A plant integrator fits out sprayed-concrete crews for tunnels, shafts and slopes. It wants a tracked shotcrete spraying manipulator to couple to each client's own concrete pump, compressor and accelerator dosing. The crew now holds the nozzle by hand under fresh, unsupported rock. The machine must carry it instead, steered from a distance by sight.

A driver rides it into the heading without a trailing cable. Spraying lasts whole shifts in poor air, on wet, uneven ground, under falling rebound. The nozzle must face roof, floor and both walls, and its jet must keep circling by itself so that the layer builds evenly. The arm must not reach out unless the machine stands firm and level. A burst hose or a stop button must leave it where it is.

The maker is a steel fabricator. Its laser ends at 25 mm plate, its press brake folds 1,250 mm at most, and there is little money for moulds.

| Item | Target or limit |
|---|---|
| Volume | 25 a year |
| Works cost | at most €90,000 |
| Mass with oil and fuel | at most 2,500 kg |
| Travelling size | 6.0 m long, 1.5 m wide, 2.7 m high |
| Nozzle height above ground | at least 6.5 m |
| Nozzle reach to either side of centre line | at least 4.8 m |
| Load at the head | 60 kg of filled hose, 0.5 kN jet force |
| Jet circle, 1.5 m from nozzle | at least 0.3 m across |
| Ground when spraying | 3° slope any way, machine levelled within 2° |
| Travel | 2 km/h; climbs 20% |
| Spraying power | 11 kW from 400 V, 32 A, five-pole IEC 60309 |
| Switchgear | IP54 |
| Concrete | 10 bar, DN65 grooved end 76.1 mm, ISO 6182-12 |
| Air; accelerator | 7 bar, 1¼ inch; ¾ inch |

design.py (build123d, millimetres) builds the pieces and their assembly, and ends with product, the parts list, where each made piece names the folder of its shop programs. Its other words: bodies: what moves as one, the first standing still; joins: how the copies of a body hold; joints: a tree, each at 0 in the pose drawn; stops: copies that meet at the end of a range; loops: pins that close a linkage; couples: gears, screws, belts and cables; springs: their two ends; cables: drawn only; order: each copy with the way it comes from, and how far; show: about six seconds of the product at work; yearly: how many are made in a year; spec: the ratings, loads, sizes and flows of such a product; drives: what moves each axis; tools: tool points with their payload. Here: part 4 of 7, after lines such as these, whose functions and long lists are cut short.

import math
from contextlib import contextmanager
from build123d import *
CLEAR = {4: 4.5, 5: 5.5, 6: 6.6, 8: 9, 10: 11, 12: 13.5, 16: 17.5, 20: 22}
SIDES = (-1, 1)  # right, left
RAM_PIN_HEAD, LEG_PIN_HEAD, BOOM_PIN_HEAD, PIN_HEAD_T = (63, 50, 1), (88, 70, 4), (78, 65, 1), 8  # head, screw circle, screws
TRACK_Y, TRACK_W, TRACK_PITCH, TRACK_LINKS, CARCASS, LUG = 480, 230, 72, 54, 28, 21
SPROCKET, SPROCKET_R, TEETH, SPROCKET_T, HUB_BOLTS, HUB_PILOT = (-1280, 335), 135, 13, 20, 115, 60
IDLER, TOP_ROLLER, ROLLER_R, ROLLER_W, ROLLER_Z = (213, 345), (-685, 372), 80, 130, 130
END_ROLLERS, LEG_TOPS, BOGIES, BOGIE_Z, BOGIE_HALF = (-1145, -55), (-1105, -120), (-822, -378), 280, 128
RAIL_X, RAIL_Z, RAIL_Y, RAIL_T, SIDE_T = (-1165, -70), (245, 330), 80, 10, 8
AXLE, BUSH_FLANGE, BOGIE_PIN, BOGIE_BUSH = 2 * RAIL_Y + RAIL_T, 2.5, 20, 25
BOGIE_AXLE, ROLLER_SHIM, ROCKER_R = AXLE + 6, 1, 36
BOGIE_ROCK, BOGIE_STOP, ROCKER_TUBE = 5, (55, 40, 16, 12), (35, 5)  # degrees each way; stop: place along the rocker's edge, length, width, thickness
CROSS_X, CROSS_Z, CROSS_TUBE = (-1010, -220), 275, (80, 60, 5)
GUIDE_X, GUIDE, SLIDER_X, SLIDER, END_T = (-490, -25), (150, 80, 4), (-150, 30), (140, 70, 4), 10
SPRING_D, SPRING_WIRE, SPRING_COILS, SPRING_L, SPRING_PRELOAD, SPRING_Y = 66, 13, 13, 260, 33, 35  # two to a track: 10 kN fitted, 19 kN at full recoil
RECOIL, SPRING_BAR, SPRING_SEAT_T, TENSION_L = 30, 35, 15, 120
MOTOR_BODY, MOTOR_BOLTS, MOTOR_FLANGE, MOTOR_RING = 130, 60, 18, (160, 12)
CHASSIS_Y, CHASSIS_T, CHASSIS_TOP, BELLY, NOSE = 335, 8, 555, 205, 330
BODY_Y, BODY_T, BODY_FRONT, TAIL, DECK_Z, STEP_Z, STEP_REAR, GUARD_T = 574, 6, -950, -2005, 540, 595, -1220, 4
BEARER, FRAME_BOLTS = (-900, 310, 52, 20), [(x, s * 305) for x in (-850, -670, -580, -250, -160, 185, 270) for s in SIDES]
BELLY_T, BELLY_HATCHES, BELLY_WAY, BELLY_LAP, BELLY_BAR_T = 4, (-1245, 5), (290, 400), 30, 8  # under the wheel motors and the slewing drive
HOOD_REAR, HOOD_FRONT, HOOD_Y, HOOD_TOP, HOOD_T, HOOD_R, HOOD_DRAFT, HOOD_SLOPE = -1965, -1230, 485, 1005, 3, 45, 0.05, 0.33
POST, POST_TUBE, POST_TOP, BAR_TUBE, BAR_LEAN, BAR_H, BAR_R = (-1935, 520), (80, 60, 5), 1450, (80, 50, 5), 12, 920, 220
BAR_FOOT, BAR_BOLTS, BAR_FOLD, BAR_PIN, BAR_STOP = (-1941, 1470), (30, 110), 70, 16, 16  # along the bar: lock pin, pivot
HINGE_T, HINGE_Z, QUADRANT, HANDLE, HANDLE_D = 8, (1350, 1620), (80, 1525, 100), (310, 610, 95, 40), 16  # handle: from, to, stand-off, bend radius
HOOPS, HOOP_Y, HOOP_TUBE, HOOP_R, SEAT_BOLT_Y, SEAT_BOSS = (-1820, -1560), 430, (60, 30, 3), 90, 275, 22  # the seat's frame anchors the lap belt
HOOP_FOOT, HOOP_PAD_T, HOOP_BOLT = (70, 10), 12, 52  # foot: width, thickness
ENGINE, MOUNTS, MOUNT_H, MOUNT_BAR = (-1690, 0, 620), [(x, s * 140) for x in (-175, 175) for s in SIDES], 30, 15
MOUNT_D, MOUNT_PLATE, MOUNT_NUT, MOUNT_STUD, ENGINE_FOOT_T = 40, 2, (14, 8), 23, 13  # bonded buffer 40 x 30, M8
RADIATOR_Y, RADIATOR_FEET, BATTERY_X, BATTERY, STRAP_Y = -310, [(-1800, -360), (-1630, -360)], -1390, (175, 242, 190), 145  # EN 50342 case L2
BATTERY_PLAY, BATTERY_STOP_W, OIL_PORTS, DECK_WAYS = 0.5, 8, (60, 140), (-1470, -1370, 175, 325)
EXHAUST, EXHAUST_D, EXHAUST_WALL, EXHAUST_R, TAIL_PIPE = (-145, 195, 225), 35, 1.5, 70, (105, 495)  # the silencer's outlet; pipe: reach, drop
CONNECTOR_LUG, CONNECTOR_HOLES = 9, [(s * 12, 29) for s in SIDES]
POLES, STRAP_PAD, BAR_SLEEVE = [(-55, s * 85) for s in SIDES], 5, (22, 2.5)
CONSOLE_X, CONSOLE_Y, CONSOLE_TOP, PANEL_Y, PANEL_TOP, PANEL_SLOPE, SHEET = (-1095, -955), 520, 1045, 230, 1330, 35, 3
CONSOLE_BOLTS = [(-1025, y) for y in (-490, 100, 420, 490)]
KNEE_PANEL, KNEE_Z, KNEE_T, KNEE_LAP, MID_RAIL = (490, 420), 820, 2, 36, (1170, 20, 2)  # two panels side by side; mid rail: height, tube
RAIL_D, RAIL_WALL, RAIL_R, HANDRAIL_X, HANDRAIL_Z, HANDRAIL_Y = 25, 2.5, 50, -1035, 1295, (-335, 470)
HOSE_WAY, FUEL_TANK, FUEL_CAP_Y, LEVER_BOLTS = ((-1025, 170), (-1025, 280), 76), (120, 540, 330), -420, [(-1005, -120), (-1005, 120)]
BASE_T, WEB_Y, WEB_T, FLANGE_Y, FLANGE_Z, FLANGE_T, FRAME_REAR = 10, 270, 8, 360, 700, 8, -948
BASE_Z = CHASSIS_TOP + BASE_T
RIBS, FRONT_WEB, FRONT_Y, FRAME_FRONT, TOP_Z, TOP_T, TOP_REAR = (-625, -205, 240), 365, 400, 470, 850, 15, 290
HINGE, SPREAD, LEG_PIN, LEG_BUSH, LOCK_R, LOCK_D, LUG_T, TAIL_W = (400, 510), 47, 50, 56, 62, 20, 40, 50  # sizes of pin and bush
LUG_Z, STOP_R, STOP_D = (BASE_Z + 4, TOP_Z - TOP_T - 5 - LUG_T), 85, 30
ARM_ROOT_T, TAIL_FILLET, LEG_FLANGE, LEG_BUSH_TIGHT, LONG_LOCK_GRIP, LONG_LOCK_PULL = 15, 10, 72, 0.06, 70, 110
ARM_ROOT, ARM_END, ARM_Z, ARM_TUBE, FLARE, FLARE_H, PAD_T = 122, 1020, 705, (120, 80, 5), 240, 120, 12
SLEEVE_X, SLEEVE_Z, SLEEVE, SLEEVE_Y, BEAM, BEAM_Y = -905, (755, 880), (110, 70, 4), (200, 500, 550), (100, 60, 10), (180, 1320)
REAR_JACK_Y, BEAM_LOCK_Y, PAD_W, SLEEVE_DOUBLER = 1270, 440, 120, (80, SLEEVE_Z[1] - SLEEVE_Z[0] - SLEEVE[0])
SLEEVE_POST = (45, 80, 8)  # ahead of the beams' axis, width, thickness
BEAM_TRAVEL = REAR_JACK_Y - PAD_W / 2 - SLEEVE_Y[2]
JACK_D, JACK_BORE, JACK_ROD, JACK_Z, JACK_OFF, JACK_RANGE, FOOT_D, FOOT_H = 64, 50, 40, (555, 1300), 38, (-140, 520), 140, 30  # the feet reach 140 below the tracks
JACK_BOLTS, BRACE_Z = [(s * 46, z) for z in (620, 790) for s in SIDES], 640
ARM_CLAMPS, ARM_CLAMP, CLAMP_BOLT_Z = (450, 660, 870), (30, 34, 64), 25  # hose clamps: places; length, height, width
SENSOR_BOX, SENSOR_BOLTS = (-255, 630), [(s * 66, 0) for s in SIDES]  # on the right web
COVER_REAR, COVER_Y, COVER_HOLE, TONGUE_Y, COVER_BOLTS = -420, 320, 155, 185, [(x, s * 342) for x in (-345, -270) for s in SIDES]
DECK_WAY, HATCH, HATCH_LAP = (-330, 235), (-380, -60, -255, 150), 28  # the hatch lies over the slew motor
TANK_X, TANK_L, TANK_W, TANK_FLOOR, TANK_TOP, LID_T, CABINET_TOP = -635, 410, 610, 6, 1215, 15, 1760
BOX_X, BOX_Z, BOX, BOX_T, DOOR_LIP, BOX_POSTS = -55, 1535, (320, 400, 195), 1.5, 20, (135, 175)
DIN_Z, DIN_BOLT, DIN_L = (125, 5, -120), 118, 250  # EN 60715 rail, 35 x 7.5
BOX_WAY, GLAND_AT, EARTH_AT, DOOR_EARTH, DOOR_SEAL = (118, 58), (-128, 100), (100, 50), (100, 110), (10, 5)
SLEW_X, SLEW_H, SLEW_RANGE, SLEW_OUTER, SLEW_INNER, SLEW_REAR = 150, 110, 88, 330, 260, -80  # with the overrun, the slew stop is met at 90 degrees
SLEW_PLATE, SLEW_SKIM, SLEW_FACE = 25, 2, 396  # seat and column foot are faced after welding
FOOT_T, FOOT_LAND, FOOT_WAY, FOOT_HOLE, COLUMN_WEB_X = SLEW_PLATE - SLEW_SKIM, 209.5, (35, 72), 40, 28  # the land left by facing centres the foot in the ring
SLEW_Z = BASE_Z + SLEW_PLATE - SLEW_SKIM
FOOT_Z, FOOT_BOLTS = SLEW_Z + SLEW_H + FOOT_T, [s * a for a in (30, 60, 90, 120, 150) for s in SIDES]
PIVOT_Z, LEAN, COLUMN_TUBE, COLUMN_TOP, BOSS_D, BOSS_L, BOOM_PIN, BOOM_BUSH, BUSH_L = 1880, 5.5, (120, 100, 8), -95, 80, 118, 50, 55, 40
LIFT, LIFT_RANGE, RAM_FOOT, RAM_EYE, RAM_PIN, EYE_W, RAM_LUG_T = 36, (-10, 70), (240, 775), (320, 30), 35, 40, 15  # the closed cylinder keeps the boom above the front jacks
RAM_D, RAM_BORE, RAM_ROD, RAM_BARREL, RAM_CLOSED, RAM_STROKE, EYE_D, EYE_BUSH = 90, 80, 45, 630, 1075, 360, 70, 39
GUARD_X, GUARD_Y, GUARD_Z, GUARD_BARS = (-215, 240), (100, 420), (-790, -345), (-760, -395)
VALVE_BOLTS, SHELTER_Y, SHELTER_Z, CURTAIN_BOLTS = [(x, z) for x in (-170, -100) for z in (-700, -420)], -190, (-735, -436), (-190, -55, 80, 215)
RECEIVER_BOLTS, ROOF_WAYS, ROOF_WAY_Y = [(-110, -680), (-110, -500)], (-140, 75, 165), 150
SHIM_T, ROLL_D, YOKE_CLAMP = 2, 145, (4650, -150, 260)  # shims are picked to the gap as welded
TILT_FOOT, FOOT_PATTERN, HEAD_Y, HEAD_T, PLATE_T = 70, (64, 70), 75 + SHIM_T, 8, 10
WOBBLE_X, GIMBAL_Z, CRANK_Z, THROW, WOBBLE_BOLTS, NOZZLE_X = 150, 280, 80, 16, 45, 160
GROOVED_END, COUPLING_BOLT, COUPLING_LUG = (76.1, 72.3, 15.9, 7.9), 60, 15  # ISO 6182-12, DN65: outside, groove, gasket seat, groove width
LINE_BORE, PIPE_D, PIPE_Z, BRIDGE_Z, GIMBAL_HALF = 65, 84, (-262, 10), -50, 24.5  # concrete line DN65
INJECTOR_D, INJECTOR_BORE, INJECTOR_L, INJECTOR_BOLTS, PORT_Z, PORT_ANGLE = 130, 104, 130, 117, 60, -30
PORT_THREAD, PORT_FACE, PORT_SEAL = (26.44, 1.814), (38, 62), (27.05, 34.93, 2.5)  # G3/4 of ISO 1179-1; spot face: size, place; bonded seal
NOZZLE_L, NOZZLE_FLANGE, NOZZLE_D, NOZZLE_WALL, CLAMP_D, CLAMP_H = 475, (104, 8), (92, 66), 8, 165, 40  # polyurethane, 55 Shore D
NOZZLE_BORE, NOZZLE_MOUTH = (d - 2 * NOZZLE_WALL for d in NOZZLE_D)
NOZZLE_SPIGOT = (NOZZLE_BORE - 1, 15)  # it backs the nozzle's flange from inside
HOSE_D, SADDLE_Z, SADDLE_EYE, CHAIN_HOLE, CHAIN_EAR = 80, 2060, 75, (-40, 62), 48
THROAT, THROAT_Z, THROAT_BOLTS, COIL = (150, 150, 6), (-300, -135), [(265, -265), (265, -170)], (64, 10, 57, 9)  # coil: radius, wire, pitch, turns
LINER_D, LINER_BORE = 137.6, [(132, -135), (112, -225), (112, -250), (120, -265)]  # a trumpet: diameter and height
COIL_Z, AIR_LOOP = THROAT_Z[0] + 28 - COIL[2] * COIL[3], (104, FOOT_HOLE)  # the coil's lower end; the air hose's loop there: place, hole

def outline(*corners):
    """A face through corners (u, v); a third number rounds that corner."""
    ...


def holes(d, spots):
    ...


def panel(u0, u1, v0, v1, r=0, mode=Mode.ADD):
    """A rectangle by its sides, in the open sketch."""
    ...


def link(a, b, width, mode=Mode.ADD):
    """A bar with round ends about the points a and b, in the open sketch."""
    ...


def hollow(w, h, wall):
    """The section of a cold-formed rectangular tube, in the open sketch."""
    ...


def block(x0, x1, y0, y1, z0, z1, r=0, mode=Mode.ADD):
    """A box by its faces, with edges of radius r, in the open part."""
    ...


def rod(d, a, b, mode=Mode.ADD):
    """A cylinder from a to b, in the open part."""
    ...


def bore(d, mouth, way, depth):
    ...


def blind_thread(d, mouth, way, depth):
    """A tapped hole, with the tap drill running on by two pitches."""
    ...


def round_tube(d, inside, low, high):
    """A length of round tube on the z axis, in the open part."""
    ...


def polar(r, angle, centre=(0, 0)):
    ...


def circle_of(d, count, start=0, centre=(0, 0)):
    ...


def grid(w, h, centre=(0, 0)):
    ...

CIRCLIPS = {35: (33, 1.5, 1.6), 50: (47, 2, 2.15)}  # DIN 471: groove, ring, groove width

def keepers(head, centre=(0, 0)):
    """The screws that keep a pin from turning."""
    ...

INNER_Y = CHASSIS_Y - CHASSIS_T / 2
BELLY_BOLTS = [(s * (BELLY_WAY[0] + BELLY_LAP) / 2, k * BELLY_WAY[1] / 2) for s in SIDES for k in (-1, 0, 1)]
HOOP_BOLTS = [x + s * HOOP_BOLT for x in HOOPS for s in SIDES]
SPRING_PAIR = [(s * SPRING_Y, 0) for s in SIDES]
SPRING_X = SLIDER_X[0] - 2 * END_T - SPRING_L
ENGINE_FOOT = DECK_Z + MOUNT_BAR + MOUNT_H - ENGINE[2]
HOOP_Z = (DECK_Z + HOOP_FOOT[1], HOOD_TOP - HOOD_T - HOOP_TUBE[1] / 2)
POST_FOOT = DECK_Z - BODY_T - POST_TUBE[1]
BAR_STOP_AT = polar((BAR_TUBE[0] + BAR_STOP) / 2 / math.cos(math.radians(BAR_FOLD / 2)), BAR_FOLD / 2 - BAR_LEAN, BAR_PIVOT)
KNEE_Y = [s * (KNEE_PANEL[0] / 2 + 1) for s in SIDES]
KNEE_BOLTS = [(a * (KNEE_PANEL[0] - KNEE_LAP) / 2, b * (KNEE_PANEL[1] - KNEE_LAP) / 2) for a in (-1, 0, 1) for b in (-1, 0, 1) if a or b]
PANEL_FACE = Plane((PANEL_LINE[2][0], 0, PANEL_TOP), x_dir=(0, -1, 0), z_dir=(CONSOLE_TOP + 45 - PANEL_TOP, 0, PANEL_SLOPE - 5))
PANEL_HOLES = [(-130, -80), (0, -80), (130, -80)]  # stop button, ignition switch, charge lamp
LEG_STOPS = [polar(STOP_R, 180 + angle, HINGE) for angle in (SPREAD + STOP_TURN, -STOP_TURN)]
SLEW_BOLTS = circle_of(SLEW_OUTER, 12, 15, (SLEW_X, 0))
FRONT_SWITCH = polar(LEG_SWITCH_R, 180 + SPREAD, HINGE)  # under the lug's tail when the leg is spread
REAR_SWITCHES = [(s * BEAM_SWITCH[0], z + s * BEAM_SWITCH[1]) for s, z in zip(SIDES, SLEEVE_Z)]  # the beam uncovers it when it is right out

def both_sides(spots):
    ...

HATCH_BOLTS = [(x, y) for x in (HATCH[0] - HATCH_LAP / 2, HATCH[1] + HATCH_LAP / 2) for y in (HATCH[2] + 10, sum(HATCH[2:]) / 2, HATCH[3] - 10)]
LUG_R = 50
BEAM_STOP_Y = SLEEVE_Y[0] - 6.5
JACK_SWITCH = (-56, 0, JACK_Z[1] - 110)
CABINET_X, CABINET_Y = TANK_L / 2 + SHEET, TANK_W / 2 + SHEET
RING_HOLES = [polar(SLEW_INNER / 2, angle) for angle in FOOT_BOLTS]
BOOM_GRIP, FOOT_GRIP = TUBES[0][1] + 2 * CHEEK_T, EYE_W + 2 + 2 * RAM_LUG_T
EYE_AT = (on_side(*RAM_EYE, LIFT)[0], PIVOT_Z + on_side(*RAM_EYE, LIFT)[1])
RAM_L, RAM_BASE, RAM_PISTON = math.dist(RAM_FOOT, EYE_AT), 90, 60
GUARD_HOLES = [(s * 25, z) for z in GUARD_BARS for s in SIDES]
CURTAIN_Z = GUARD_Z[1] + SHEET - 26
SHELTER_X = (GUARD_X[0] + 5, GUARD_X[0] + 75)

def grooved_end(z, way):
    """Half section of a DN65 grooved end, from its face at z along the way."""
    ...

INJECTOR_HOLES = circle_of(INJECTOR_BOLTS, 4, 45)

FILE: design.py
PORTS = [polar(1, PORT_ANGLE + turn) for turn in (0, 180)]


def make_injector_body():
    with BuildPart() as body:
        with BuildSketch():
            Circle(INJECTOR_D / 2)
            holes(INJECTOR_BORE, [(0, 0)])
        extrude(amount=INJECTOR_L)
        chamfer(body.edges().filter_by(GeomType.CIRCLE), 1)
        for x, y in INJECTOR_HOLES:
            blind_thread(6, (x, y, 0), (0, 0, 1), 12)
            blind_thread(6, (x, y, INJECTOR_L), (0, 0, -1), 12)
        for u, v in PORTS:
            bore(PORT_FACE[0], (u * PORT_FACE[1], v * PORT_FACE[1], PORT_Z), (u, v, 0), 10)
            bore(PORT_THREAD[0], (u * PORT_FACE[1], v * PORT_FACE[1], PORT_Z), (-u, -v, 0), 20)
    return body.part


SEAL_Z, SEAL_ROOT, JETS, GASKET = (10, INJECTOR_L - 10), 99.2, 8, (76, 2)


def make_injector_ring():
    """Air and accelerator run round its waist and enter the concrete through its jets."""
    r, seal, inner, spigot, top = INJECTOR_BORE / 2 - 0.05, SEAL_ROOT / 2, LINE_BORE / 2, NOZZLE_SPIGOT[0] / 2, INJECTOR_L + NOZZLE_SPIGOT[1]
    with BuildPart() as ring:
        with BuildSketch(Plane.XZ):
            add(outline((inner, 0), (r, 0), (r, INJECTOR_L), (spigot, INJECTOR_L), (spigot, top), (spigot - 2, top), (inner, INJECTOR_L)))
            panel(PIPE_D / 2, r, 20, INJECTOR_L - 20, mode=Mode.SUBTRACT)
            for z in SEAL_Z:
                panel(seal, r, z - 2, z + 2, mode=Mode.SUBTRACT)
            panel(0, GASKET[0] / 2 + 0.5, 0, 0.8 * GASKET[1], mode=Mode.SUBTRACT)
        revolve(axis=Axis.Z)
        for u, v in circle_of(2, JETS):
            bore(8, (u * 50, v * 50, 90), (-u, -v, 0), 22)
    return ring.part


def make_injector_seal():
    with BuildPart() as seal:
        Torus(SEAL_ROOT / 2 + 1.2, 1.5)
    return seal.part


def make_injector_gasket():
    with BuildPart() as gasket:
        with BuildSketch():
            Circle(GASKET[0] / 2)
            holes(LINE_BORE + 1, [(0, 0)])
        extrude(amount=GASKET[1])
    return gasket.part


def make_nozzle():
    (flange, high), (root, tip) = NOZZLE_FLANGE, NOZZLE_D
    with BuildPart() as nozzle:
        with BuildSketch(Plane.XZ):
            Polygon((NOZZLE_BORE / 2, 0), (flange / 2, 0), (flange / 2 - 0.1, high), (root / 2, high), (tip / 2, NOZZLE_L), (NOZZLE_MOUTH / 2, NOZZLE_L), align=None)
        revolve(axis=Axis.Z)
    return nozzle.part


def make_nozzle_clamp():
    flange, high, r = NOZZLE_FLANGE[0], NOZZLE_FLANGE[1] - 1, CLAMP_D / 2  # it squeezes the nozzle's flange
    with BuildPart() as clamp:
        with BuildSketch(Plane.XZ):
            Polygon((flange / 2 + 0.3, 0), (r - 10, 0), (r, 10), (r, CLAMP_H - 14), (r - 14, CLAMP_H), (NOZZLE_D[0] / 2 + 0.5, CLAMP_H), (NOZZLE_D[0] / 2 + 0.5, high), (flange / 2 + 0.3, high), align=None)
        revolve(axis=Axis.Z)
        for x, y in INJECTOR_HOLES:
            bore(CLEAR[6], (x, y, 0), (0, 0, 1), CLAMP_H)
    return clamp.part


def make_air_nipple():
    with BuildPart() as nipple:
        rod(PORT_THREAD[0], (0, 0, -12), (0, 0, 0))
        with BuildSketch():
            RegularPolygon(16, 6, major_radius=False)
        extrude(amount=12)
        rod(24, (0, 0, 12), (0, 0, 45))
        bore(16, (0, 0, -12), (0, 0, 1), 57)
    return nipple.part


def make_port_seal():
    inside, d, t = PORT_SEAL
    with BuildPart() as seal:
        round_tube(d, inside, 0, t)
    return seal.part


def make_hose_tail():
    """The swaged end of the concrete hose, grooved like the pipe; z = 0 is the pipe's end."""
    ferrule = HOSE_D / 2 + 5
    with BuildPart() as tail:
        with BuildSketch(Plane.XZ):
            Polygon(*grooved_end(0, -1), (ferrule, -35), (ferrule, -70), (LINE_BORE / 2, -70), align=None)
        revolve(axis=Axis.Z)
    return tail.part


def make_coupling_half():
    """Its lips lie in the grooves of pipe and tail."""
    d, root, seat, wide = GROOVED_END
    r, key = d / 2, seat + wide - 0.5
    with BuildPart() as half:
        with BuildSketch(Plane.XZ):
            panel(root / 2, r + 11, -key, key)
            panel(root / 2, r, -seat, seat, mode=Mode.SUBTRACT)
        revolve(axis=Axis.Z)
        for s in SIDES:
            block(*sorted((s * (r + 3), s * (COUPLING_BOLT + 10))), 0, COUPLING_LUG, -11, 11)
        split(bisect_by=Plane.XZ.offset(-1), keep=Keep.BOTTOM)
        for s, d in zip(SIDES, (10, CLEAR[10])):
            bore(d, (s * COUPLING_BOLT, 0, 0), (0, 1, 0), COUPLING_LUG)
    return half.part


Y_HOLES = (-215, -175)


def make_hose_throat():
    with BuildPart() as throat:
        with BuildSketch(Plane.XY.offset(THROAT_Z[0])):
            hollow(*THROAT)
        extrude(amount=THROAT_Z[1] - THROAT_Z[0])
        for x, z in THROAT_BOLTS:
            bore(6, (x - WOBBLE_X - NOZZLE_X, -THROAT[1], z), (0, 1, 0), 2 * THROAT[1])
        for z in Y_HOLES:
            bore(6, (THROAT[0] / 2, 0, z), (-1, 0, 0), THROAT[2] + 1)
    return throat.part


def make_throat_shim():
    """Between the throat and a side of the head."""
    (x, low), (_, high) = THROAT_BOLTS
    with BuildPart() as shim:
        with BuildSketch(Plane.XZ):
            panel(x - 15, x + 20, low - 20, high + 20, 4)
            holes(CLEAR[6], THROAT_BOLTS)
        extrude(amount=SHIM_T / 2, both=True)
    return shim.part


def make_throat_liner():
    """The wobbling hose rolls round its trumpet, clear of the throat's edge and the coil; the divider's lower screw pegs it."""
    (_, top), (_, low), r = LINER_BORE[0], LINER_BORE[-1], LINER_D / 2
    with BuildPart() as liner:
        with BuildSketch(Plane.XZ):
            Polygon(*[(d / 2, z) for d, z in LINER_BORE], (r - 1, low), (r, low + 1), (r, top), align=None)
        revolve(axis=Axis.Z)
        bore(CLEAR[6], (r, 0, Y_HOLES[0]), (-1, 0, 0), 6.5)
    return liner.part


def make_guard_spring():
    radius, wire, pitch, turns = COIL
    with BuildPart() as spring:
        with BuildLine() as path:
            Helix(pitch, pitch * turns, radius)
        with BuildSketch(Plane.XZ.shift_origin((radius, 0, 0))):
            Circle(wire / 2)
        sweep(is_frenet=True)
    return spring.part


def make_guard_ring():
    """It ends the coil, and its loop leads the air hose."""
    r, (x, hole) = COIL[0] + COIL[1] / 2, AIR_LOOP
    with BuildPart() as ring:
        with BuildSketch():
            Circle(r + PLATE_T)
            link((0, 0), (x, 0), hole + 2 * PLATE_T)
            holes(2 * r, [(0, 0)])
            holes(hole, [(x, 0)])
        extrude(amount=PLATE_T / 2, both=True)
    return ring.part


def make_air_divider():
    """Air and accelerator come in below and leave to both sides; its back is x = 0."""
    with BuildPart() as divider:
        block(0, 14, -18, 18, -235, -150, 3)
        rod(30, (16, 0, -300), (16, 0, -228))
        rod(26, (16, -40, -155), (16, 40, -155))
        for z in Y_HOLES:
            bore(CLEAR[6], (0, 0, z), (1, 0, 0), 40)
    return divider.part


def make_hose_saddle():
    """A hinged clamp round the concrete hose, which runs along x; its eye is above."""
    with BuildPart() as saddle:
        with BuildSketch(Plane.YZ):
            Circle(HOSE_D / 2 + 10)
            holes(HOSE_D + 2, [(0, 0)])
        extrude(amount=28, both=True)
        with BuildSketch(Plane.YZ):
            link((0, HOSE_D / 2 + 20), (0, SADDLE_EYE), 32)
            holes(14, [(0, SADDLE_EYE)])
        extrude(amount=5, both=True)
    return saddle.part


# ---------------------------------------------------------------- layout: where each copy stands, in the order of assembly

AT, BODIES, JOINS, ORDER, JOINTS = {}, {"frame": []}, [], [], []
SCOPE = [(ORDER, "frame", Location())]  # the steps being listed, the body that carries them, and its place
UP, DOWN, FRONT, REAR, LEFT, RIGHT = (0, 0, 1), (0, 0, -1), (1, 0, 0), (-1, 0, 0), (0, 1, 0), (0, -1, 0)
HAND = {-1: "right", 1: "left"}


def at(x=0, y=0, z=0, turn=(0, 0, 0)):
    return Location((x, y, z), turn)


def pointing(spot, way, x_dir=None):
    return Plane(spot, x_dir=x_dir, z_dir=way).location


def point(frame, *spot):
    return [round(v, 3) for v in (frame * Location(spot)).position]


def heading(frame, way):
    return [round(v, 6) for v in (frame * Location(way)).position - frame.position]


def copy(name, place=at(), body=None, **joins):
    """Lists one more copy of a piece, with what it is welded, pressed or clamped to."""
    _, carrier, frame = SCOPE[-1]
    AT.setdefault(name, []).append(frame * place)
    label = f"{name}-{len(AT[name])}"
    BODIES.setdefault(body or carrier, []).append(label)
    for kind, others in joins.items():
        JOINS.extend([label, other, kind] for other in ([others] if isinstance(others, str) else others))
    return label


def step(copies, way=None, travel=300, path=None, **words):
    steps, _, frame = SCOPE[-1]
    moves = {"path": [heading(frame, move) for move in path]} if path else {"from": heading(frame, way), "travel": travel} if way else {}
    steps.append({"put": list(copies), **moves, **words})
    return copies


def put(name, place=at(), way=None, travel=300, body=None, path=None, **joins):
    return step([copy(name, place, body, **joins)], way, travel, path)[0]


def screws(name, spots, way, body=None, away=()):
    """Screws whose heads bear at the spots and look along the way; away: their further way out, where there is little room."""
    travel = int(SCREWS[name].split("x")[1]) + 2
    return step([copy(name, pointing(spot, way), body) for spot in spots], way, travel, away and [tuple(Vector(way) * travel), *away])


@contextmanager
def on(body=None, frame=at()):
    steps, carrier, outer = SCOPE[-1]
    SCOPE.append((steps, body or carrier, outer * frame))
    yield
    SCOPE.pop()


@contextmanager
def aside(group, way=None, travel=300, path=None):
    """What is built on the bench, and then goes on as one."""
    steps = []
    SCOPE.append((steps, *SCOPE[-1][1:]))
    yield
    SCOPE.pop()
    SCOPE[-1][0].append({"group": group, "steps": steps})
    step(["@" + group], way, travel, path)


def joint(name, kind, carrier, spot, axis, moves=None, **words):
    frame = SCOPE[-1][2]
    JOINTS.append({"name": name, "type": kind, "on": carrier, "moves": moves or name, "at": point(frame, *spot), "axis": heading(frame, axis), **words})


SCREWS = {  # all go in with medium-strength thread lock
    "Wheel motor screw": "ISO4762 M12x40", "Sprocket screw": "ISO4017 M12x35", "Roller screw": "DIN6921 M12x25", "Tie bolt": "ISO4017 M16x90",
    "Engine mount screw": "ISO4017 M8x20", "Pump screw": "ISO4762 M12x30", "Deck screw": "ISO4017 M6x12", "Foot screw": "ISO4017 M6x16",
    "Seat screw": "ISO4017 M8x20", "Roll bar bolt": "ISO4017 M16x100", "Bracket screw": "ISO4017 M8x16", "Frame screw": "ISO4017 M16x30",
    "Slewing drive screw": "ISO4762 M16x55", "Column screw": "ISO4762 M16x45", "Jack screw": "ISO4762 M10x20", "Beam stop screw": "ISO4762 M8x10",
    "Cover foot screw": "ISO4017 M8x12", "Motor screw": "ISO4762 M12x45", "Cover screw": "ISO7380 M6x12", "Panel screw": "ISO7380 M5x12",
    "Glide screw": "ISO7380 M6x8", "Cylinder screw": "ISO4762 M10x55", "Rod screw": "ISO4762 M12x35", "Pad screw": "ISO4762 M8x35",
    "Actuator screw": "ISO4762 M12x35", "Yoke screw": "ISO4762 M10x30", "Tilt flange screw": "ISO4762 M8x20", "Head screw": "ISO4762 M10x25",
    "Injector screw": "ISO4762 M6x20", "Clamp screw": "ISO4762 M6x50", "Throat screw": "ISO4762 M6x16", "Eccentric set screw": "ISO4026 M6x16",
    "Keeper screw": "ISO4017 M6x16", "Earth stud": "ISO4017 M6x12", "Coupling screw": "ISO4762 M10x30", "Tension screw": "ISO4017 M20x120",
    "Seat frame screw": "ISO4017 M12x30", "Seat bolt": "ISO4017 M10x30", "Arm clamp screw": "ISO4017 M6x40", "Sensor box screw": "ISO4762 M6x25",
    "Console screw": "ISO7380 M6x10", "Lid screw": "ISO4017 M8x25", "Housing screw": "ISO4762 M6x40", "Liner screw": "ISO4762 M6x25",
    "Idler flange screw": "ISO4762 M8x25",
}
STOPS, COUPLES, SPRINGS, DRIVES, BOGIE_STOPS = [], [], [], [], {}


def bogie_stop_place(q):
    """About the bogie's pivot: on the rocker's rear or front edge, when that side is rocked up."""
    slope = math.degrees(math.atan2(BOGIE_Z - ROLLER_Z, BOGIE_HALF)) - BOGIE_ROCK
    return at(turn=(0, q * slope, 0)) * pointing((q * BOGIE_STOP[0], 0, ROCKER_R), RIGHT, FRONT)


def lay_chassis():
    floor = put("Chassis floor")
    step([copy("Belly bar", at(x + u, 0, BELLY + BELLY_T), weld=floor) for x in BELLY_HATCHES for u, v in BELLY_BOLTS[::3]], UP, 50)
    sides = [put("Chassis side", at(y=s * CHASSIS_Y), (0, s, 0), weld=floor) for s in SIDES]
    tubes = [put("Cross tube", at(x, 0, CROSS_Z), LEFT, 800, weld=sides) for x in CROSS_X]
    for s, side in zip(SIDES, sides):
        put("Motor ring", pointing((SPROCKET[0], s * INNER_Y, SPROCKET[1]), (0, -s, 0), FRONT), (0, -s, 0), 50, weld=side)
        put("Frame bearer", at(0, s * FRAME_BOLTS[1][1], CHASSIS_TOP), UP, weld=side)
        put("Lashing eye", at(NOSE, s * 250, 470), FRONT, weld=floor)
        with aside(f"{HAND[s]} track frame", (0, s, 0)), on(frame=at(y=s * TRACK_Y)):
            inner = put("Track rail", at(y=-s * RAIL_Y), weld=tubes)
            spacers = [put("Rail spacer", at(x, 0, CROSS_Z), (0, s, 0), weld=inner) for x in CROSS_X]
            pivots = [put("Rocker tube", pointing((x, 0, BOGIE_Z), LEFT, DOWN), (0, s, 0), weld=inner) for x in BOGIES]
            outer = put("Track rail", at(y=s * RAIL_Y), (0, s, 0), weld=spacers + pivots)
            for x, q in ((x, q) for x in BOGIES for q in SIDES):
                BOGIE_STOPS[s, x, q] = put("Bogie stop", at(x, -s * (AXLE + BOGIE_STOP[3]) / 2, BOGIE_Z) * bogie_stop_place(q), (0, -s, 0), 50, weld=inner)
            guide = put("Idler guide", at(z=IDLER[1]), UP, weld=[inner, outer])
            put("Guide end", at(GUIDE_X[0], 0, IDLER[1]), UP, weld=guide)
            for q, rail in ((-s, inner), (s, outer)):
                for name in ("Rear roller leg", "Front roller leg", "Top roller ear"):
                    put(name, at(y=q * (AXLE + SIDE_T) / 2), (0, q, 0), weld=rail)
    guard = put("Rear guard", at(), REAR, weld=sides)
    bearer = put("Post bearer", at(POST[0], 0, POST_FOOT + POST_TUBE[1] / 2), UP, weld=sides)
    deck = put("Rear deck", at(z=DECK_Z), UP, weld=[*sides, guard, bearer])
    for x in (MOUNTS[0][0], MOUNTS[-1][0]):
        put("Engine bearer", at(ENGINE[0] + x, 0, DECK_Z), UP, weld=deck)
    for s in SIDES:
        put("Seat pad", at(0, s * HOOP_Y, DECK_Z - BODY_T - HOOP_PAD_T), (0, s, 0), weld=deck)
        put("Battery stop", at(BATTERY_X + s * ((BATTERY[0] + BATTERY_STOP_W) / 2 + BATTERY_PLAY), 0, DECK_Z), UP, weld=deck)
        post = put("Roll bar post", at(POST[0], s * POST[1], POST_FOOT), UP, weld=[deck, bearer])
        put("Lashing eye", at(POST[0] - 10, s * (POST[1] + POST_TUBE[1] / 2), 690, (0, 0, s * 90)), (0, s, 0), weld=post)
        plates = [put("Roll bar hinge", at(y=s * POST[1] + q * (POST_TUBE[1] + HINGE_T) / 2), (0, q, 0), 100, weld=post) for q in SIDES]
        put("Roll bar stop", pointing((BAR_STOP_AT[0], s * POST[1], BAR_STOP_AT[1]), LEFT), UP, 100, weld=plates)
    riser = put("Footplate riser", at(BODY_FRONT), UP, weld=deck)
    skirts = [put("Skirt", at(y=s * (BODY_Y + BODY_T / 2)), (0, s, 0), weld=[deck, guard]) for s in SIDES]
    return put("Footplate", at(z=STEP_Z), UP, weld=[riser, *skirts])


def lay_roller(name, carrier, x, z, way, kind="Track"):
    width = AXLE if kind == "Track" else BOGIE_AXLE
    place = pointing((x, 0, z), LEFT, FRONT)
    wheel, _ = step([copy(f"{kind} roller wheel", place, name), copy(f"{kind} roller shaft", place, carrier)], way)
    for q in SIDES:
        if kind == "Track":
            put("Roller shim", pointing((x, q * width / 2, z), (0, -q, 0), way), way, 100, carrier)
        screws("Roller screw", [(x, q * (width / 2 + SIDE_T), z)], (0, q, 0), carrier)
    joint(name, "hinge", carrier, (x, 0, z), LEFT)
    return wheel


def lay_idler(s):
    """The tie bolts preload both springs on the bench; the tension screw then pushes the whole pack against the track."""
    fork, z, behind = f"{HAND[s]} idler fork", IDLER[1], SPRING_X - SPRING_SEAT_T
    pair = [y for y, _ in SPRING_PAIR]
    joint(fork, "slide", "frame", (SLIDER_X[1], 0, z), FRONT, range=[-RECOIL, 0])
    with aside(fork, FRONT, 500), on(fork):
        with on(frame=at(z=z)):
            slider = put("Idler slider")
            end = put("Slider end", at(SLIDER_X[0]), REAR, weld=slider)
            bars = step([copy("Spring guide", pointing((SPRING_X, y, 0), FRONT), weld=end) for y in pair], REAR, 50)
            bridge = put("Fork bridge", at(SLIDER_X[1]), FRONT, weld=slider)
            for q in SIDES:
                put("Fork arm", at(y=q * (AXLE + SIDE_T) / 2), (0, q, 0), weld=bridge)
            springs = step([copy("Recoil spring", pointing((SPRING_X, y, 0), FRONT), "frame") for y in pair], REAR)
            seat = put("Spring seat", at(SPRING_X), REAR, body="frame")
            bolts = screws("Tie bolt", [(behind, y, 0) for y in pair], REAR)
        idler = lay_roller(f"{HAND[s]} idler", fork, *IDLER, FRONT)
    with aside(f"{HAND[s]} tension screw", REAR, TENSION_L):  # 45 back to put the track on, 35 on as it wears
        put("Tension screw", pointing((behind - TENSION_L, 0, z), REAR))
        put("Tension nut", pointing((GUIDE_X[0] - 2 * END_T, 0, z), REAR), FRONT, TENSION_L)
    STOPS.extend([{"joint": fork, "at": 0, "between": [bolts[0], seat]}, {"joint": fork, "at": -RECOIL, "between": [bars[0], seat]}])
    SPRINGS.extend({"copy": spring, "from": ["frame", [SPRING_X, s * TRACK_Y + y, z]], "to": [fork, [SPRING_X + SPRING_L, s * TRACK_Y + y, z]]} for spring, y in zip(springs, pair))
    return idler


def lay_track(s):
    hand, out, (x, z) = HAND[s], (0, s, 0), SPROCKET
    drive = f"{hand} track"
    face = pointing((x, s * (CHASSIS_Y + CHASSIS_T / 2), z), out, FRONT)
    motor, hub = step([copy("Wheel motor", face), copy("Wheel motor hub", face, drive)], out, 500)
    screws("Wheel motor screw", [(u, s * (CHASSIS_Y + CHASSIS_T / 2 + MOTOR_FLANGE), v) for u, v in grid(2 * MOTOR_BOLTS, 2 * MOTOR_BOLTS, SPROCKET)], out)
    with on(frame=at(y=s * TRACK_Y)):
        sprocket = put("Sprocket", pointing((x, 0, z), out, FRONT), body=drive, path=[(0, s * 50, 0), (0, 0, -400)])
        screws("Sprocket screw", [(u, s * SPROCKET_T / 2, v) for u, v in circle_of(HUB_BOLTS, 6, 0, SPROCKET)], out, drive)
        joint(drive, "hinge", "frame", (x, 0, z), LEFT)
        DRIVES.append({"joint": drive, "by": [motor, hub], "rated": 750, "peak": 1000, "speed": 265, "brake": True})
        idler = lay_idler(s)
        lay_roller(f"{hand} top roller", "frame", *TOP_ROLLER, UP)
        for end, x in zip(("rear", "front"), END_ROLLERS):
            lay_roller(f"{hand} {end} roller", "frame", x, ROLLER_Z, DOWN)
        for end, x in zip(("rear", "front"), BOGIES):
            bogie = f"{hand} {end} bogie"
            for q in SIDES:
                put("Rocker bush", pointing((x, q * AXLE / 2, BOGIE_Z), (0, q, 0)), (0, q, 0), 15, press=f"Track rail-{s + 2 + (q == s)}")
            put("Rocker pin", pointing((x, 0, BOGIE_Z), LEFT), out, body=bogie)
            put("Grease nipple", pointing((x, 0, BOGIE_Z - ROCKER_TUBE[0] / 2), DOWN), DOWN, 20)
            rockers = {}
            for q in SIDES:
                rockers[q] = put("Rocker", at(x, q * (BOGIE_AXLE + SIDE_T) / 2, BOGIE_Z), DOWN, body=bogie)
                screws("Roller screw", [(x, q * (BOGIE_AXLE / 2 + SIDE_T), BOGIE_Z)], (0, q, 0), bogie)
            joint(bogie, "hinge", "frame", (x, 0, BOGIE_Z), LEFT, range=[-BOGIE_ROCK, BOGIE_ROCK], holds_by="load")
            STOPS.extend({"joint": bogie, "at": -q * BOGIE_ROCK, "between": [rockers[-s], BOGIE_STOPS[s, x, q]]} for q in SIDES)
            for k, q in enumerate(SIDES, 1):
                lay_roller(f"{bogie} roller {k}", bogie, x + q * BOGIE_HALF, ROLLER_Z, DOWN, "Bogie")
        track, = step([copy("Rubber track")], in_place="wound")  # endless: it is levered on with the tension screw backed off, which slackens it by 80
        COUPLES.append({"follows": f"{hand} idler", "drive": drive, "between": [idler, sprocket], "belt": track})  # the teeth drive its steel cores, and it turns every roller

def lay_engine_bay():
    with on(frame=at(*ENGINE)):
        for x, y in MOUNTS:
            step([copy(name, at(x, y, ENGINE_FOOT - MOUNT_H)) for name in ("Engine mount base", "Engine mount", "Engine mount cap")], UP, 50)
        with aside("engine", UP, 600):
            engine = put("Diesel engine")
            with on(frame=at(*EXHAUST)):
                connector = put("Pipe connector", at(), LEFT, 60, clamp=engine)
                put("Tail pipe", at(), LEFT, 60, clamp=connector)
                screws("Seat screw", [(-CONNECTOR_LUG, y, z) for y, z in CONNECTOR_HOLES], REAR)
        screws("Engine mount screw", [(x, y, ENGINE_FOOT + ENGINE_FOOT_T) for x, y in MOUNTS], UP)
    put("Radiator", at(ENGINE[0], RADIATOR_Y, DECK_Z), UP, 600)
    screws("Deck screw", [(x, y, DECK_Z + 4) for x, y in RADIATOR_FEET], UP)
    battery = put("Battery", at(BATTERY_X, 0, DECK_Z), UP)
    step([copy(name, at(BATTERY_X + x, y, DECK_Z + BATTERY[2] + 2), clamp=battery) for name, (x, y) in zip(("Battery terminal", "Fused battery terminal"), POLES)], UP, 30)
    with aside("battery strap", UP):
        strap = put("Battery strap", at(BATTERY_X, 0, DECK_Z))
        put("Battery pad", at(BATTERY_X, 0, DECK_Z + BATTERY[2]), DOWN, glue=strap)
    screws("Deck screw", [(BATTERY_X, s * STRAP_Y, DECK_Z + 2) for s in SIDES], UP)
    with aside("seat frame", UP, 600):
        feet = step([copy("Seat foot", at(0, s * HOOP_Y, DECK_Z)) for s in SIDES])
        hoops = [put("Seat hoop", at(x), UP, weld=feet) for x in HOOPS]
        for s in SIDES:
            put("Seat rail", at(sum(HOOPS) / 2, s * SEAT_BOLT_Y, HOOP_Z[1]), UP, 100, weld=hoops)
            step([copy("Seat boss", at(x, s * SEAT_BOLT_Y, HOOP_Z[1]), weld=hoop) for x, hoop in zip(HOOPS, hoops)], UP, 50)
    screws("Seat frame screw", [(x, s * HOOP_Y, HOOP_Z[0]) for x in HOOP_BOLTS for s in SIDES], UP)
    with on(frame=at(*ENGINE)):
        put("Travel pump", at(y=250), LEFT)
        screws("Pump screw", [(s * 73, 264, 0) for s in SIDES], LEFT)
    with aside("hood", path=[(0, 0, 475), (-900, 0, 0)]):
        hood = put("Hood")
        put("Hood trim", at(), DOWN, 30, glue=hood)
    put("Seat", at(z=HOOD_TOP), UP)
    screws("Seat bolt", [(x, s * SEAT_BOLT_Y, HOOD_TOP + 8) for x in HOOPS for s in SIDES], UP)


ROLL_BAR = at(BAR_FOOT[0], 0, BAR_FOOT[1], (0, BAR_LEAN, 0))


def lay_roll_bar():
    """It folds back for low headings and transport; two pins lock it in either place."""
    (lock, pivot), half = BAR_BOLTS, POST_TUBE[1] / 2 + HINGE_T
    with on(frame=ROLL_BAR):
        with aside("roll bar", UP), on("roll bar"):
            bar, face = put("Roll bar"), BAR_TUBE[0] / 2
            for s in SIDES:
                sleeves = step([copy("Roll bar sleeve", pointing((0, s * POST[1], z), LEFT), weld=bar) for z in BAR_BOLTS], (0, s, 0), 70)
            put("Grab handle", at(face, POST[1]), FRONT, weld=bar)
            with on(frame=at(face, 110, BAR_H + 12)):
                put("Lamp visor", at(), FRONT, weld=bar)
                put("Roll bar lamp", at(55, 0, -SHEET), DOWN)
                screws("Bracket screw", [(55, 0, 0)], UP)
            put("Lead grommet", pointing((0, 0, BAR_H - BAR_TUBE[1] / 2), DOWN), DOWN, 30, press=bar)
        for s in SIDES:
            name, spot = f"{HAND[s]} roll bar lock", (0, s * (POST[1] + half), lock)
            screws("Roll bar bolt", [(0, s * (POST[1] + half), pivot)], (0, s, 0))
            put("Roll bar nut", pointing((0, s * (POST[1] - half), pivot), (0, -s, 0)), (0, -s, 0), 40)  # a pivot: run up snug on thread lock, not tightened
            pin = put("Roll bar pin", pointing(spot, (0, s, 0)), (0, s, 0), 110, name)
            joint(name, "slide", "frame", spot, (0, s, 0), range=[0, 110], loose=True)  # its balls keep it in until its button is pressed
        joint("roll bar", "hinge", "frame", (0, 0, pivot), RIGHT, range=[0, BAR_FOLD], holds_by=[pin, sleeves[0]])
    STOPS.extend({"joint": "roll bar", "at": end, "between": [bar, "Roll bar stop-1"]} for end in (0, BAR_FOLD))


def lay_button(name, u, v, t):
    """A 22 mm device in a panel whose face is z = 0."""
    lift = 1 if name == "Stop button" else 0
    if lift:
        put("Stop legend", at(u, v), UP, 50)
    step([copy(name, at(u, v, lift)), *([copy("Main switch handle", at(u, v))] if name == "Main switch" else [])], UP, 80)
    put("Fixing ring", at(u, v, -t - 6), DOWN, 45)


def lay_console(footplate):
    step([copy("Tread", at(-1158, s * y, STEP_Z), glue=footplate) for y in (390, 460, 530) for s in SIDES], UP)
    with aside("console", UP):
        wall = put("Console")
        put("Console floor", at(z=STEP_Z), DOWN, weld=wall)
        lid = put("Console lid", at(z=CONSOLE_TOP), UP, weld=wall)
        desk = put("Lever panel", at(), UP, weld=lid)
        for s, name, y in zip(SIDES, ("Short", "Long"), HANDRAIL_Y):
            cheek = put("Panel cheek", at(y=s * (PANEL_Y - SHEET / 2)), (0, s, 0), weld=[desk, lid])
            rail = put(f"{name} handrail", at(HANDRAIL_X, y, CONSOLE_TOP, (0, 0, 90 + 90 * s)), (0, s, 0), weld=[lid, cheek])
            put(f"{name} mid rail", pointing((HANDRAIL_X, s * PANEL_Y, MID_RAIL[0]), (0, s, 0)), REAR, 50, weld=[rail, cheek])
        step([copy("Clinch nut", pointing((CONSOLE_X[0] + SHEET, y + u, KNEE_Z + v), FRONT), press=wall) for y in KNEE_Y for u, v in KNEE_BOLTS], FRONT, 10)
        put("Lever valve", at(LEVER_BOLTS[0][0], 0, PANEL_TOP), UP)
        screws("Bracket screw", [(x, y, PANEL_TOP - SHEET) for x, y in LEVER_BOLTS], DOWN)
        with on(frame=PANEL_FACE.location):
            for name, (u, v) in zip(("Stop button", "Ignition switch", "Charge lamp"), PANEL_HOLES):
                lay_button(name, u, v, SHEET)
    screws("Deck screw", [(x, y, STEP_Z + SHEET) for x, y in CONSOLE_BOLTS[2:]], UP)
    put("Fuel tank", at(CONSOLE_BOLTS[0][0], 0, STEP_Z + SHEET), FRONT)
    screws("Foot screw", [(x, y, STEP_Z + SHEET + 6) for x, y in CONSOLE_BOLTS[:2]], UP, away=[(200, 0, 0)])
    for y in KNEE_Y:
        put("Console panel", at(CONSOLE_X[0], y, KNEE_Z), REAR, 50)
        screws("Console screw", [(CONSOLE_X[0] - KNEE_T, y + u, KNEE_Z + v) for u, v in KNEE_BOLTS], REAR)


def sleeve_frame(s):
    """The left beam lies above the right one; the right one is turned over."""
    return at(SLEEVE_X, 0, SLEEVE_Z[s > 0], (90 - 90 * s, 0, 0))


SENSOR_PLACE = pointing((SENSOR_BOX[0], WEB_T / 2 - WEB_Y, SENSOR_BOX[1]), LEFT, FRONT)


def lay_subframe():
    with aside("subframe", path=[(0, 0, 40), (30, 0, 0), (0, 0, 600)]):
        base = put("Base plate", at(z=CHASSIS_TOP))
        seat = put("Slew seat", at(SLEW_X, 0, BASE_Z), UP, weld=base)
        beam = put("Front web", at(FRONT_WEB), UP, weld=[base, seat])
        webs = [put("Side web", at(y=s * WEB_Y), UP, weld=[base, beam, seat]) for s in SIDES]
        ribs = [put("Side rib", at(x, s * (WEB_Y + WEB_T / 2), 0, (0, 0, 90 - 90 * s)), UP, weld=[base, web]) for s, web in zip(SIDES, webs) for x in RIBS]
        flange = put("Top flange", at(z=FLANGE_Z), UP, weld=[*webs, *ribs, beam])
        posts = [put("Front rib", at(y=s * y), UP, weld=[base, beam]) for y in (130, FRONT_Y - WEB_T / 2) for s in SIDES]
        for x, y in both_sides(LEG_STOPS):
            put("Leg stop", at(x, y, BASE_Z), UP, weld=base)
        put("Tow hook", at(FRONT_WEB + BASE_T, 0, 770), FRONT, weld=beam)
        put("Slew stop", at(SLEW_X, 0, SLEW_Z + SLEW_H + 2), UP, weld=beam)
        top = put("Hinge plate", at(z=TOP_Z), UP, weld=[beam, *posts])
        for name in ("Right gusset", "Left gusset"):
            put(name, at(), UP, weld=[flange, top])
        wall = put("Sleeve wall", at(FRAME_REAR), UP, weld=flange)
        under = flange
        for s, z in zip(SIDES, SLEEVE_Z):
            sleeve = put("Beam sleeve", sleeve_frame(s), UP, weld=[wall, under])
            put("Sleeve doubler", at(SLEEVE_X, s * (SLEEVE_Y[2] - SLEEVE_DOUBLER[0] / 2), z + SLEEVE[0] / 2), UP, weld=[wall, sleeve])
            stub = put("Sleeve stub", sleeve_frame(s) * at(turn=(180, 0, 0)), UP, weld=wall)
            if s < 0:
                under = put("Sleeve shelf", at(SLEEVE_X, 0, z + SLEEVE[0] / 2), UP, weld=[wall, stub])
                put("Sleeve post", at(SLEEVE_X + SLEEVE_POST[0]), UP, weld=[flange, under])
        step([copy("Front leg switch", pointing((x, y, CHASSIS_TOP), DOWN)) for x, y in both_sides([FRONT_SWITCH])], DOWN, 30)
        step([copy("Leg switch", pointing((FRAME_REAR, y, z), REAR)) for y, z in REAR_SWITCHES], REAR, 30)
        with on(frame=SENSOR_PLACE):
            put("Sensor box", at(), UP, 50)
            screws("Sensor box screw", [(x, y, 18) for x, y in SENSOR_BOLTS], UP)
        place = at(SLEW_X, 0, SLEW_Z)
        step([copy("Slewing drive housing", place), copy("Slewing drive motor", place), copy("Slewing drive ring", place, "column")], path=[(0, 0, 2 * SLEW_SKIM), (-150, 0, 0), (0, 0, 400)])
        screws("Slewing drive screw", [(x, y, CHASSIS_TOP) for x, y in SLEW_BOLTS], DOWN)
    screws("Frame screw", [(x, y, BASE_Z) for x, y in FRAME_BOLTS], UP)


def lay_jack(name, leg, x):
    """In a frame whose +x leads away from the pad."""
    with on(leg, at(x + JACK_OFF)):
        with aside(name, FRONT):
            barrel, _, ram = step([copy("Jack barrel"), copy("Jack check valve"), copy("Jack rod", at(), name)])
            put("Jack foot", at(), DOWN, 50, name)
            put("Jack switch", pointing(JACK_SWITCH, DOWN), DOWN, 30)
        for s in SIDES:
            screws("Jack screw", [(10 - JACK_OFF, y, z) for y, z in JACK_BOLTS if y * s > 0], FRONT, away=[(0, s * 60, 0), (0, 0, 700)])
        joint(name, "slide", leg, (0, 0, JACK_Z[0]), UP, range=list(JACK_RANGE))
    STOPS.extend({"joint": name, "at": end, "between": [ram, barrel]} for end in JACK_RANGE)
    DRIVES.append({"joint": name, "by": [barrel, ram], "rated": 30000, "peak": 37000, "speed": 50, "brake": True})  # its brake is a pilot check valve


def lay_pin(name, d, head, grip, spot, way, x_dir=FRONT):
    with on(frame=pointing(spot, way, x_dir)):
        pin = put(name, at(), UP, grip + 30)
        put(f"Circlip {d}", at(z=-grip - 0.55 - CIRCLIPS[d][1]), DOWN, 15, snap=pin)
        screws("Keeper screw", [(x, y, PIN_HEAD_T) for x, y in keepers(head)], UP)


def leg_place(s):
    return at(HINGE[0], s * HINGE[1], 0, (0, 0, s * SPREAD))


def lay_front_leg(s):
    leg, lock, jack = (f"{HAND[s]} front {word}" for word in ("leg", "lock", "jack"))
    with on(frame=leg_place(s)):
        with aside(leg, FRONT), on(leg):
            tube = put("Arm tube", at(0, 0, ARM_Z, (90 + 90 * s, 0, 0)))
            root = put("Arm root", at(ARM_ROOT), REAR, weld=tube)
            put("Jack pad", at(ARM_END), FRONT, weld=tube)
            cheeks = [put("Arm cheek", at(ARM_ROOT, q * (ARM_TUBE[1] / 2 + 3), ARM_Z), (0, q, 0), weld=[tube, root]) for q in SIDES]
            slope = math.degrees(math.atan2(FLARE_H - ARM_TUBE[0] / 2, FLARE))
            for q in SIDES:
                put("Arm flare", at(ARM_ROOT, 0, ARM_Z, (90 - 90 * q, 0, 0)) * at(0, 0, FLARE_H, (0, slope, 0)), (0, 0, q), weld=cheeks)
            lugs = [put("Arm lug", at(z=z), REAR, weld=root) for z in LUG_Z]
            for lug, z, way in zip(lugs, (LUG_Z[0], LUG_Z[1] + LUG_T), (DOWN, UP)):
                put("Leg bush", pointing((0, 0, z), way, (way[2], 0, 0)), way, 40, press=lug)
            step([copy("Grease nipple", pointing((0, LUG_R, z + LUG_T / 2), LEFT)) for z in LUG_Z], LEFT, 20)
            for x in ARM_CLAMPS:
                with on(frame=pointing((x, -s * ARM_TUBE[1] / 2, ARM_Z), (0, -s, 0), FRONT)):
                    put("Arm clamp", at(), UP, 50)
                    screws("Arm clamp screw", [(0, q * CLAMP_BOLT_Z, ARM_CLAMP[1]) for q in SIDES], UP)
        lay_pin("Leg pin", LEG_PIN, LEG_PIN_HEAD, TOP_Z - CHASSIS_TOP, (0, 0, TOP_Z), UP, (*polar(1, -s * SPREAD), 0))
        pin = put("Long lock pin", at(-LOCK_R, 0, TOP_Z), UP, LONG_LOCK_PULL, lock)
        joint(lock, "slide", "frame", (-LOCK_R, 0, TOP_Z), UP, range=[0, LONG_LOCK_PULL], loose=True)  # its balls keep it in until its button is pressed
        joint(leg, "hinge", "frame", (0, 0, TOP_Z), (0, 0, s), range=[-SPREAD, 0], after={jack: JACK_RANGE[1]}, holds_by=[pin, lugs[1]])
        STOPS.extend({"joint": leg, "at": angle, "between": [lugs[0], f"Leg stop-{2 * k + 1 + (s > 0)}"]} for k, angle in enumerate((0, -SPREAD)))
        lay_jack(jack, leg, ARM_END + PAD_T)


def lay_rear_leg(s):
    leg, lock, jack = (f"{HAND[s]} rear {word}" for word in ("leg", "lock", "jack"))
    face, z, sleeve = SLEEVE_X + BEAM[1] / 2, SLEEVE_Z[s > 0], f"Beam sleeve-{1 + (s > 0)}"
    with aside(leg, (0, s, 0), 500), on(leg):
        beam = put("Rear beam", sleeve_frame(s))
        brace = [put("Pad brace", at(SLEEVE_X, REAR_JACK_Y), DOWN, weld=beam)] if s > 0 else []
        pad = put("Tall jack pad" if s > 0 else "Jack pad", at(face, s * REAR_JACK_Y), FRONT, weld=[beam, *brace])
    stop, = screws("Beam stop screw", [(face, s * BEAM_STOP_Y, z)], FRONT, leg)
    spot = (SLEEVE_X + SLEEVE[1] / 2, s * BEAM_LOCK_Y, z)
    pin = put("Lock pin", pointing(spot, FRONT), FRONT, 80, lock)
    joint(lock, "slide", "frame", spot, FRONT, range=[0, 80], loose=True)  # its balls keep it in until its button is pressed
    joint(leg, "slide", "frame", (SLEEVE_X, s * SLEEVE_Y[2], z), (0, s, 0), range=[-BEAM_TRAVEL, 0], after={jack: JACK_RANGE[1]}, holds_by=[pin, beam])
    STOPS.extend([{"joint": leg, "at": 0, "between": [stop, sleeve]}, {"joint": leg, "at": -BEAM_TRAVEL, "between": [pad, sleeve]}])
    with on(frame=at(y=s * REAR_JACK_Y)):
        lay_jack(jack, leg, face + PAD_T)


COLUMN, BOOM = at(z=PIVOT_Z, turn=(0, -LEAN, 0)), at(z=PIVOT_Z, turn=(0, -LIFT, 0))
RAM_WAY = (EYE_AT[0] - RAM_FOOT[0], 0, EYE_AT[1] - RAM_FOOT[1])
RAM = pointing((RAM_FOOT[0], 0, RAM_FOOT[1]), RAM_WAY, (RAM_WAY[2], 0, -RAM_WAY[0]))


def lay_column():
    with aside("column", UP, 600), on("column"):
        foot = put("Column foot", at(SLEW_X, 0, FOOT_Z))
        for s in SIDES:
            put("Ram lug", at(RAM_FOOT[0], s * (FOOT_GRIP - RAM_LUG_T) / 2, RAM_FOOT[1]), UP, weld=foot)
        with on(frame=COLUMN):
            column = put("Column", at(), UP, weld=foot)
            cap = put("Column cap", at(z=COLUMN_TOP), UP, weld=column)
            ears = [put("Column ear", at(y=s * (COLUMN_TUBE[1] + SIDE_T) / 2), (0, s, 0), weld=column) for s in SIDES]
            boss = put("Pivot boss", pointing((0, 0, 0), LEFT), LEFT, weld=ears)
            for s in SIDES:
                put("Column web", at(s * (COLUMN_WEB_X + SIDE_T / 2)), (s, 0, 0), 50, weld=[cap, boss, *ears])
            for z in GUARD_BARS:
                put("Guard bar", at(0, COLUMN_TUBE[1] / 2, z), LEFT, weld=column)
            for s in SIDES:
                put("Pivot bush", pointing((0, s * (BOSS_L / 2 - 1 - BUSH_L), 0), (0, s, 0), FRONT), (0, s, 0), 60, press=boss)
        put("Foot grommet", at(SLEW_X + FOOT_WAY[0], FOOT_WAY[1], FOOT_Z), UP, 30, press=foot)
        with aside("lift cylinder", UP), on(frame=RAM):
            eyes = step([copy("Lift cylinder barrel", at(), "lift barrel"), copy("Lift cylinder rod", at(z=RAM_L), "lift rod")])
            for eye, body, z in zip(eyes, ("lift barrel", "lift rod"), (0, RAM_L)):
                put("Ram eye bush", pointing((0, -EYE_W / 2, z), LEFT, FRONT), LEFT, 50, body, press=eye)
                put("Grease nipple", pointing((EYE_D / 2, 0, z), FRONT), FRONT, 20, body)
        lay_pin("Ram foot pin", RAM_PIN, RAM_PIN_HEAD, FOOT_GRIP, (RAM_FOOT[0], -FOOT_GRIP / 2, RAM_FOOT[1]), RIGHT)
    for x, y in RING_HOLES:
        screws("Column screw", [(SLEW_X + x, y, FOOT_Z)], UP, "column", away=[(0, 0, 160), (0, math.copysign(200, y), 0)])
    with aside("deck cover", path=[(-300, 0, 0), (0, 0, 300)]):
        deck = put("Deck cover")
        step([copy("Clinch nut", pointing((x, y, TOP_Z - SHEET), DOWN), press=deck) for x, y in HATCH_BOLTS], DOWN, 10)
    put("Hose grommet", at(*DECK_WAY, TOP_Z), UP, 30, press=deck)
    screws("Cover foot screw", [(x, y, FLANGE_Z + SHEET) for x, y in COVER_BOLTS], UP)
    put("Deck hatch", at(z=TOP_Z), UP, 50)
    screws("Cover screw", [(x, y, TOP_Z + SHEET) for x, y in HATCH_BOLTS], UP)
    with on("column", COLUMN):
        with aside("valve guard", LEFT):
            guard = put("Valve guard")
            roof = put("Guard roof", at(), UP, weld=guard)
            step([copy("Hose grommet", at(x, ROOF_WAY_Y, GUARD_Z[1] + SHEET), press=roof) for x in ROOF_WAYS], UP, 30)
            shelter = put("Receiver shelter", at(), RIGHT, weld=guard)
            put("Shelter roof", at(z=SHELTER_Z[1]), UP, weld=[shelter, guard])
            put("Boom valve", at(y=GUARD_Y[0] + SHEET), LEFT, 400)
            screws("Bracket screw", [(x, GUARD_Y[0], z) for x, z in VALVE_BOLTS], RIGHT)
            put("Radio receiver", at(SHELTER_X[0] + SHEET), FRONT)
            screws("Cover screw", [(SHELTER_X[0], y, z) for y, z in RECEIVER_BOLTS], REAR)
        screws("Bracket screw", [(x, GUARD_Y[0] + SHEET, z) for x, z in GUARD_HOLES], LEFT, away=[(120, 0, 0), (0, 400, 0)])
        put("Curtain", at(y=GUARD_Y[1] + 8), LEFT)
        screws("Panel screw", [(x, GUARD_Y[1] + 10, CURTAIN_Z) for x in CURTAIN_BOLTS], LEFT)
        step([copy("Panel nut", pointing((x, GUARD_Y[1] + 8 - SHEET, CURTAIN_Z), RIGHT)) for x in CURTAIN_BOLTS], RIGHT, 30)
    joint("slew", "hinge", "frame", (SLEW_X, 0, FOOT_Z), UP, "column", range=[-SLEW_RANGE, SLEW_RANGE])
    joint("lift", "hinge", "column", (0, 0, PIVOT_Z), RIGHT, "boom", range=[end - LIFT for end in LIFT_RANGE])
    joint("lift barrel", "hinge", "column", (RAM_FOOT[0], 0, RAM_FOOT[1]), RIGHT)
    joint("lift rod", "slide", "lift barrel", (EYE_AT[0], 0, EYE_AT[1]), tuple(Vector(RAM_WAY).normalized()), range=[RAM_CLOSED - RAM_L, RAM_CLOSED + RAM_STROKE - RAM_L])


TANK, SWITCH_BOX = at(TANK_X), pointing((TANK_X + BOX_X, -CABINET_Y, BOX_Z), RIGHT, FRONT)
EARTH = pointing((EARTH_AT[0], BOX_T - BOX[1] / 2, EARTH_AT[1]), LEFT, REAR)
RAIL_DEVICES = [{"Motor breaker": (45, 97, 90, 3), "Contactor": (45, 85, 97, 4), "Phase monitor": (22.5, 90, 90, 3), "Safety relay": (22.5, 100, 115, 3), "Fuse holder": (54, 80, 65, 3)},
                {"Power supply": (60, 125, 115, 5), "Terminal row": (130, 55, 48, 14)},
                {"Converter": (40, 90, 100, 4), "Control fuses": (54, 80, 65, 3), "Lamp relay": (16, 80, 70, 2), "Interlock relay": (45, 90, 110, 6), "Tilt switch": (36, 90, 60, 2)}]  # width, height, depth, poles
DEVICE_AT = {name: (sum(size[0] + 1 for size in list(row.values())[:k]) + row[name][0] / 2 - 98, y) for row, y in zip(RAIL_DEVICES, DIN_Z) for k, name in enumerate(row)}
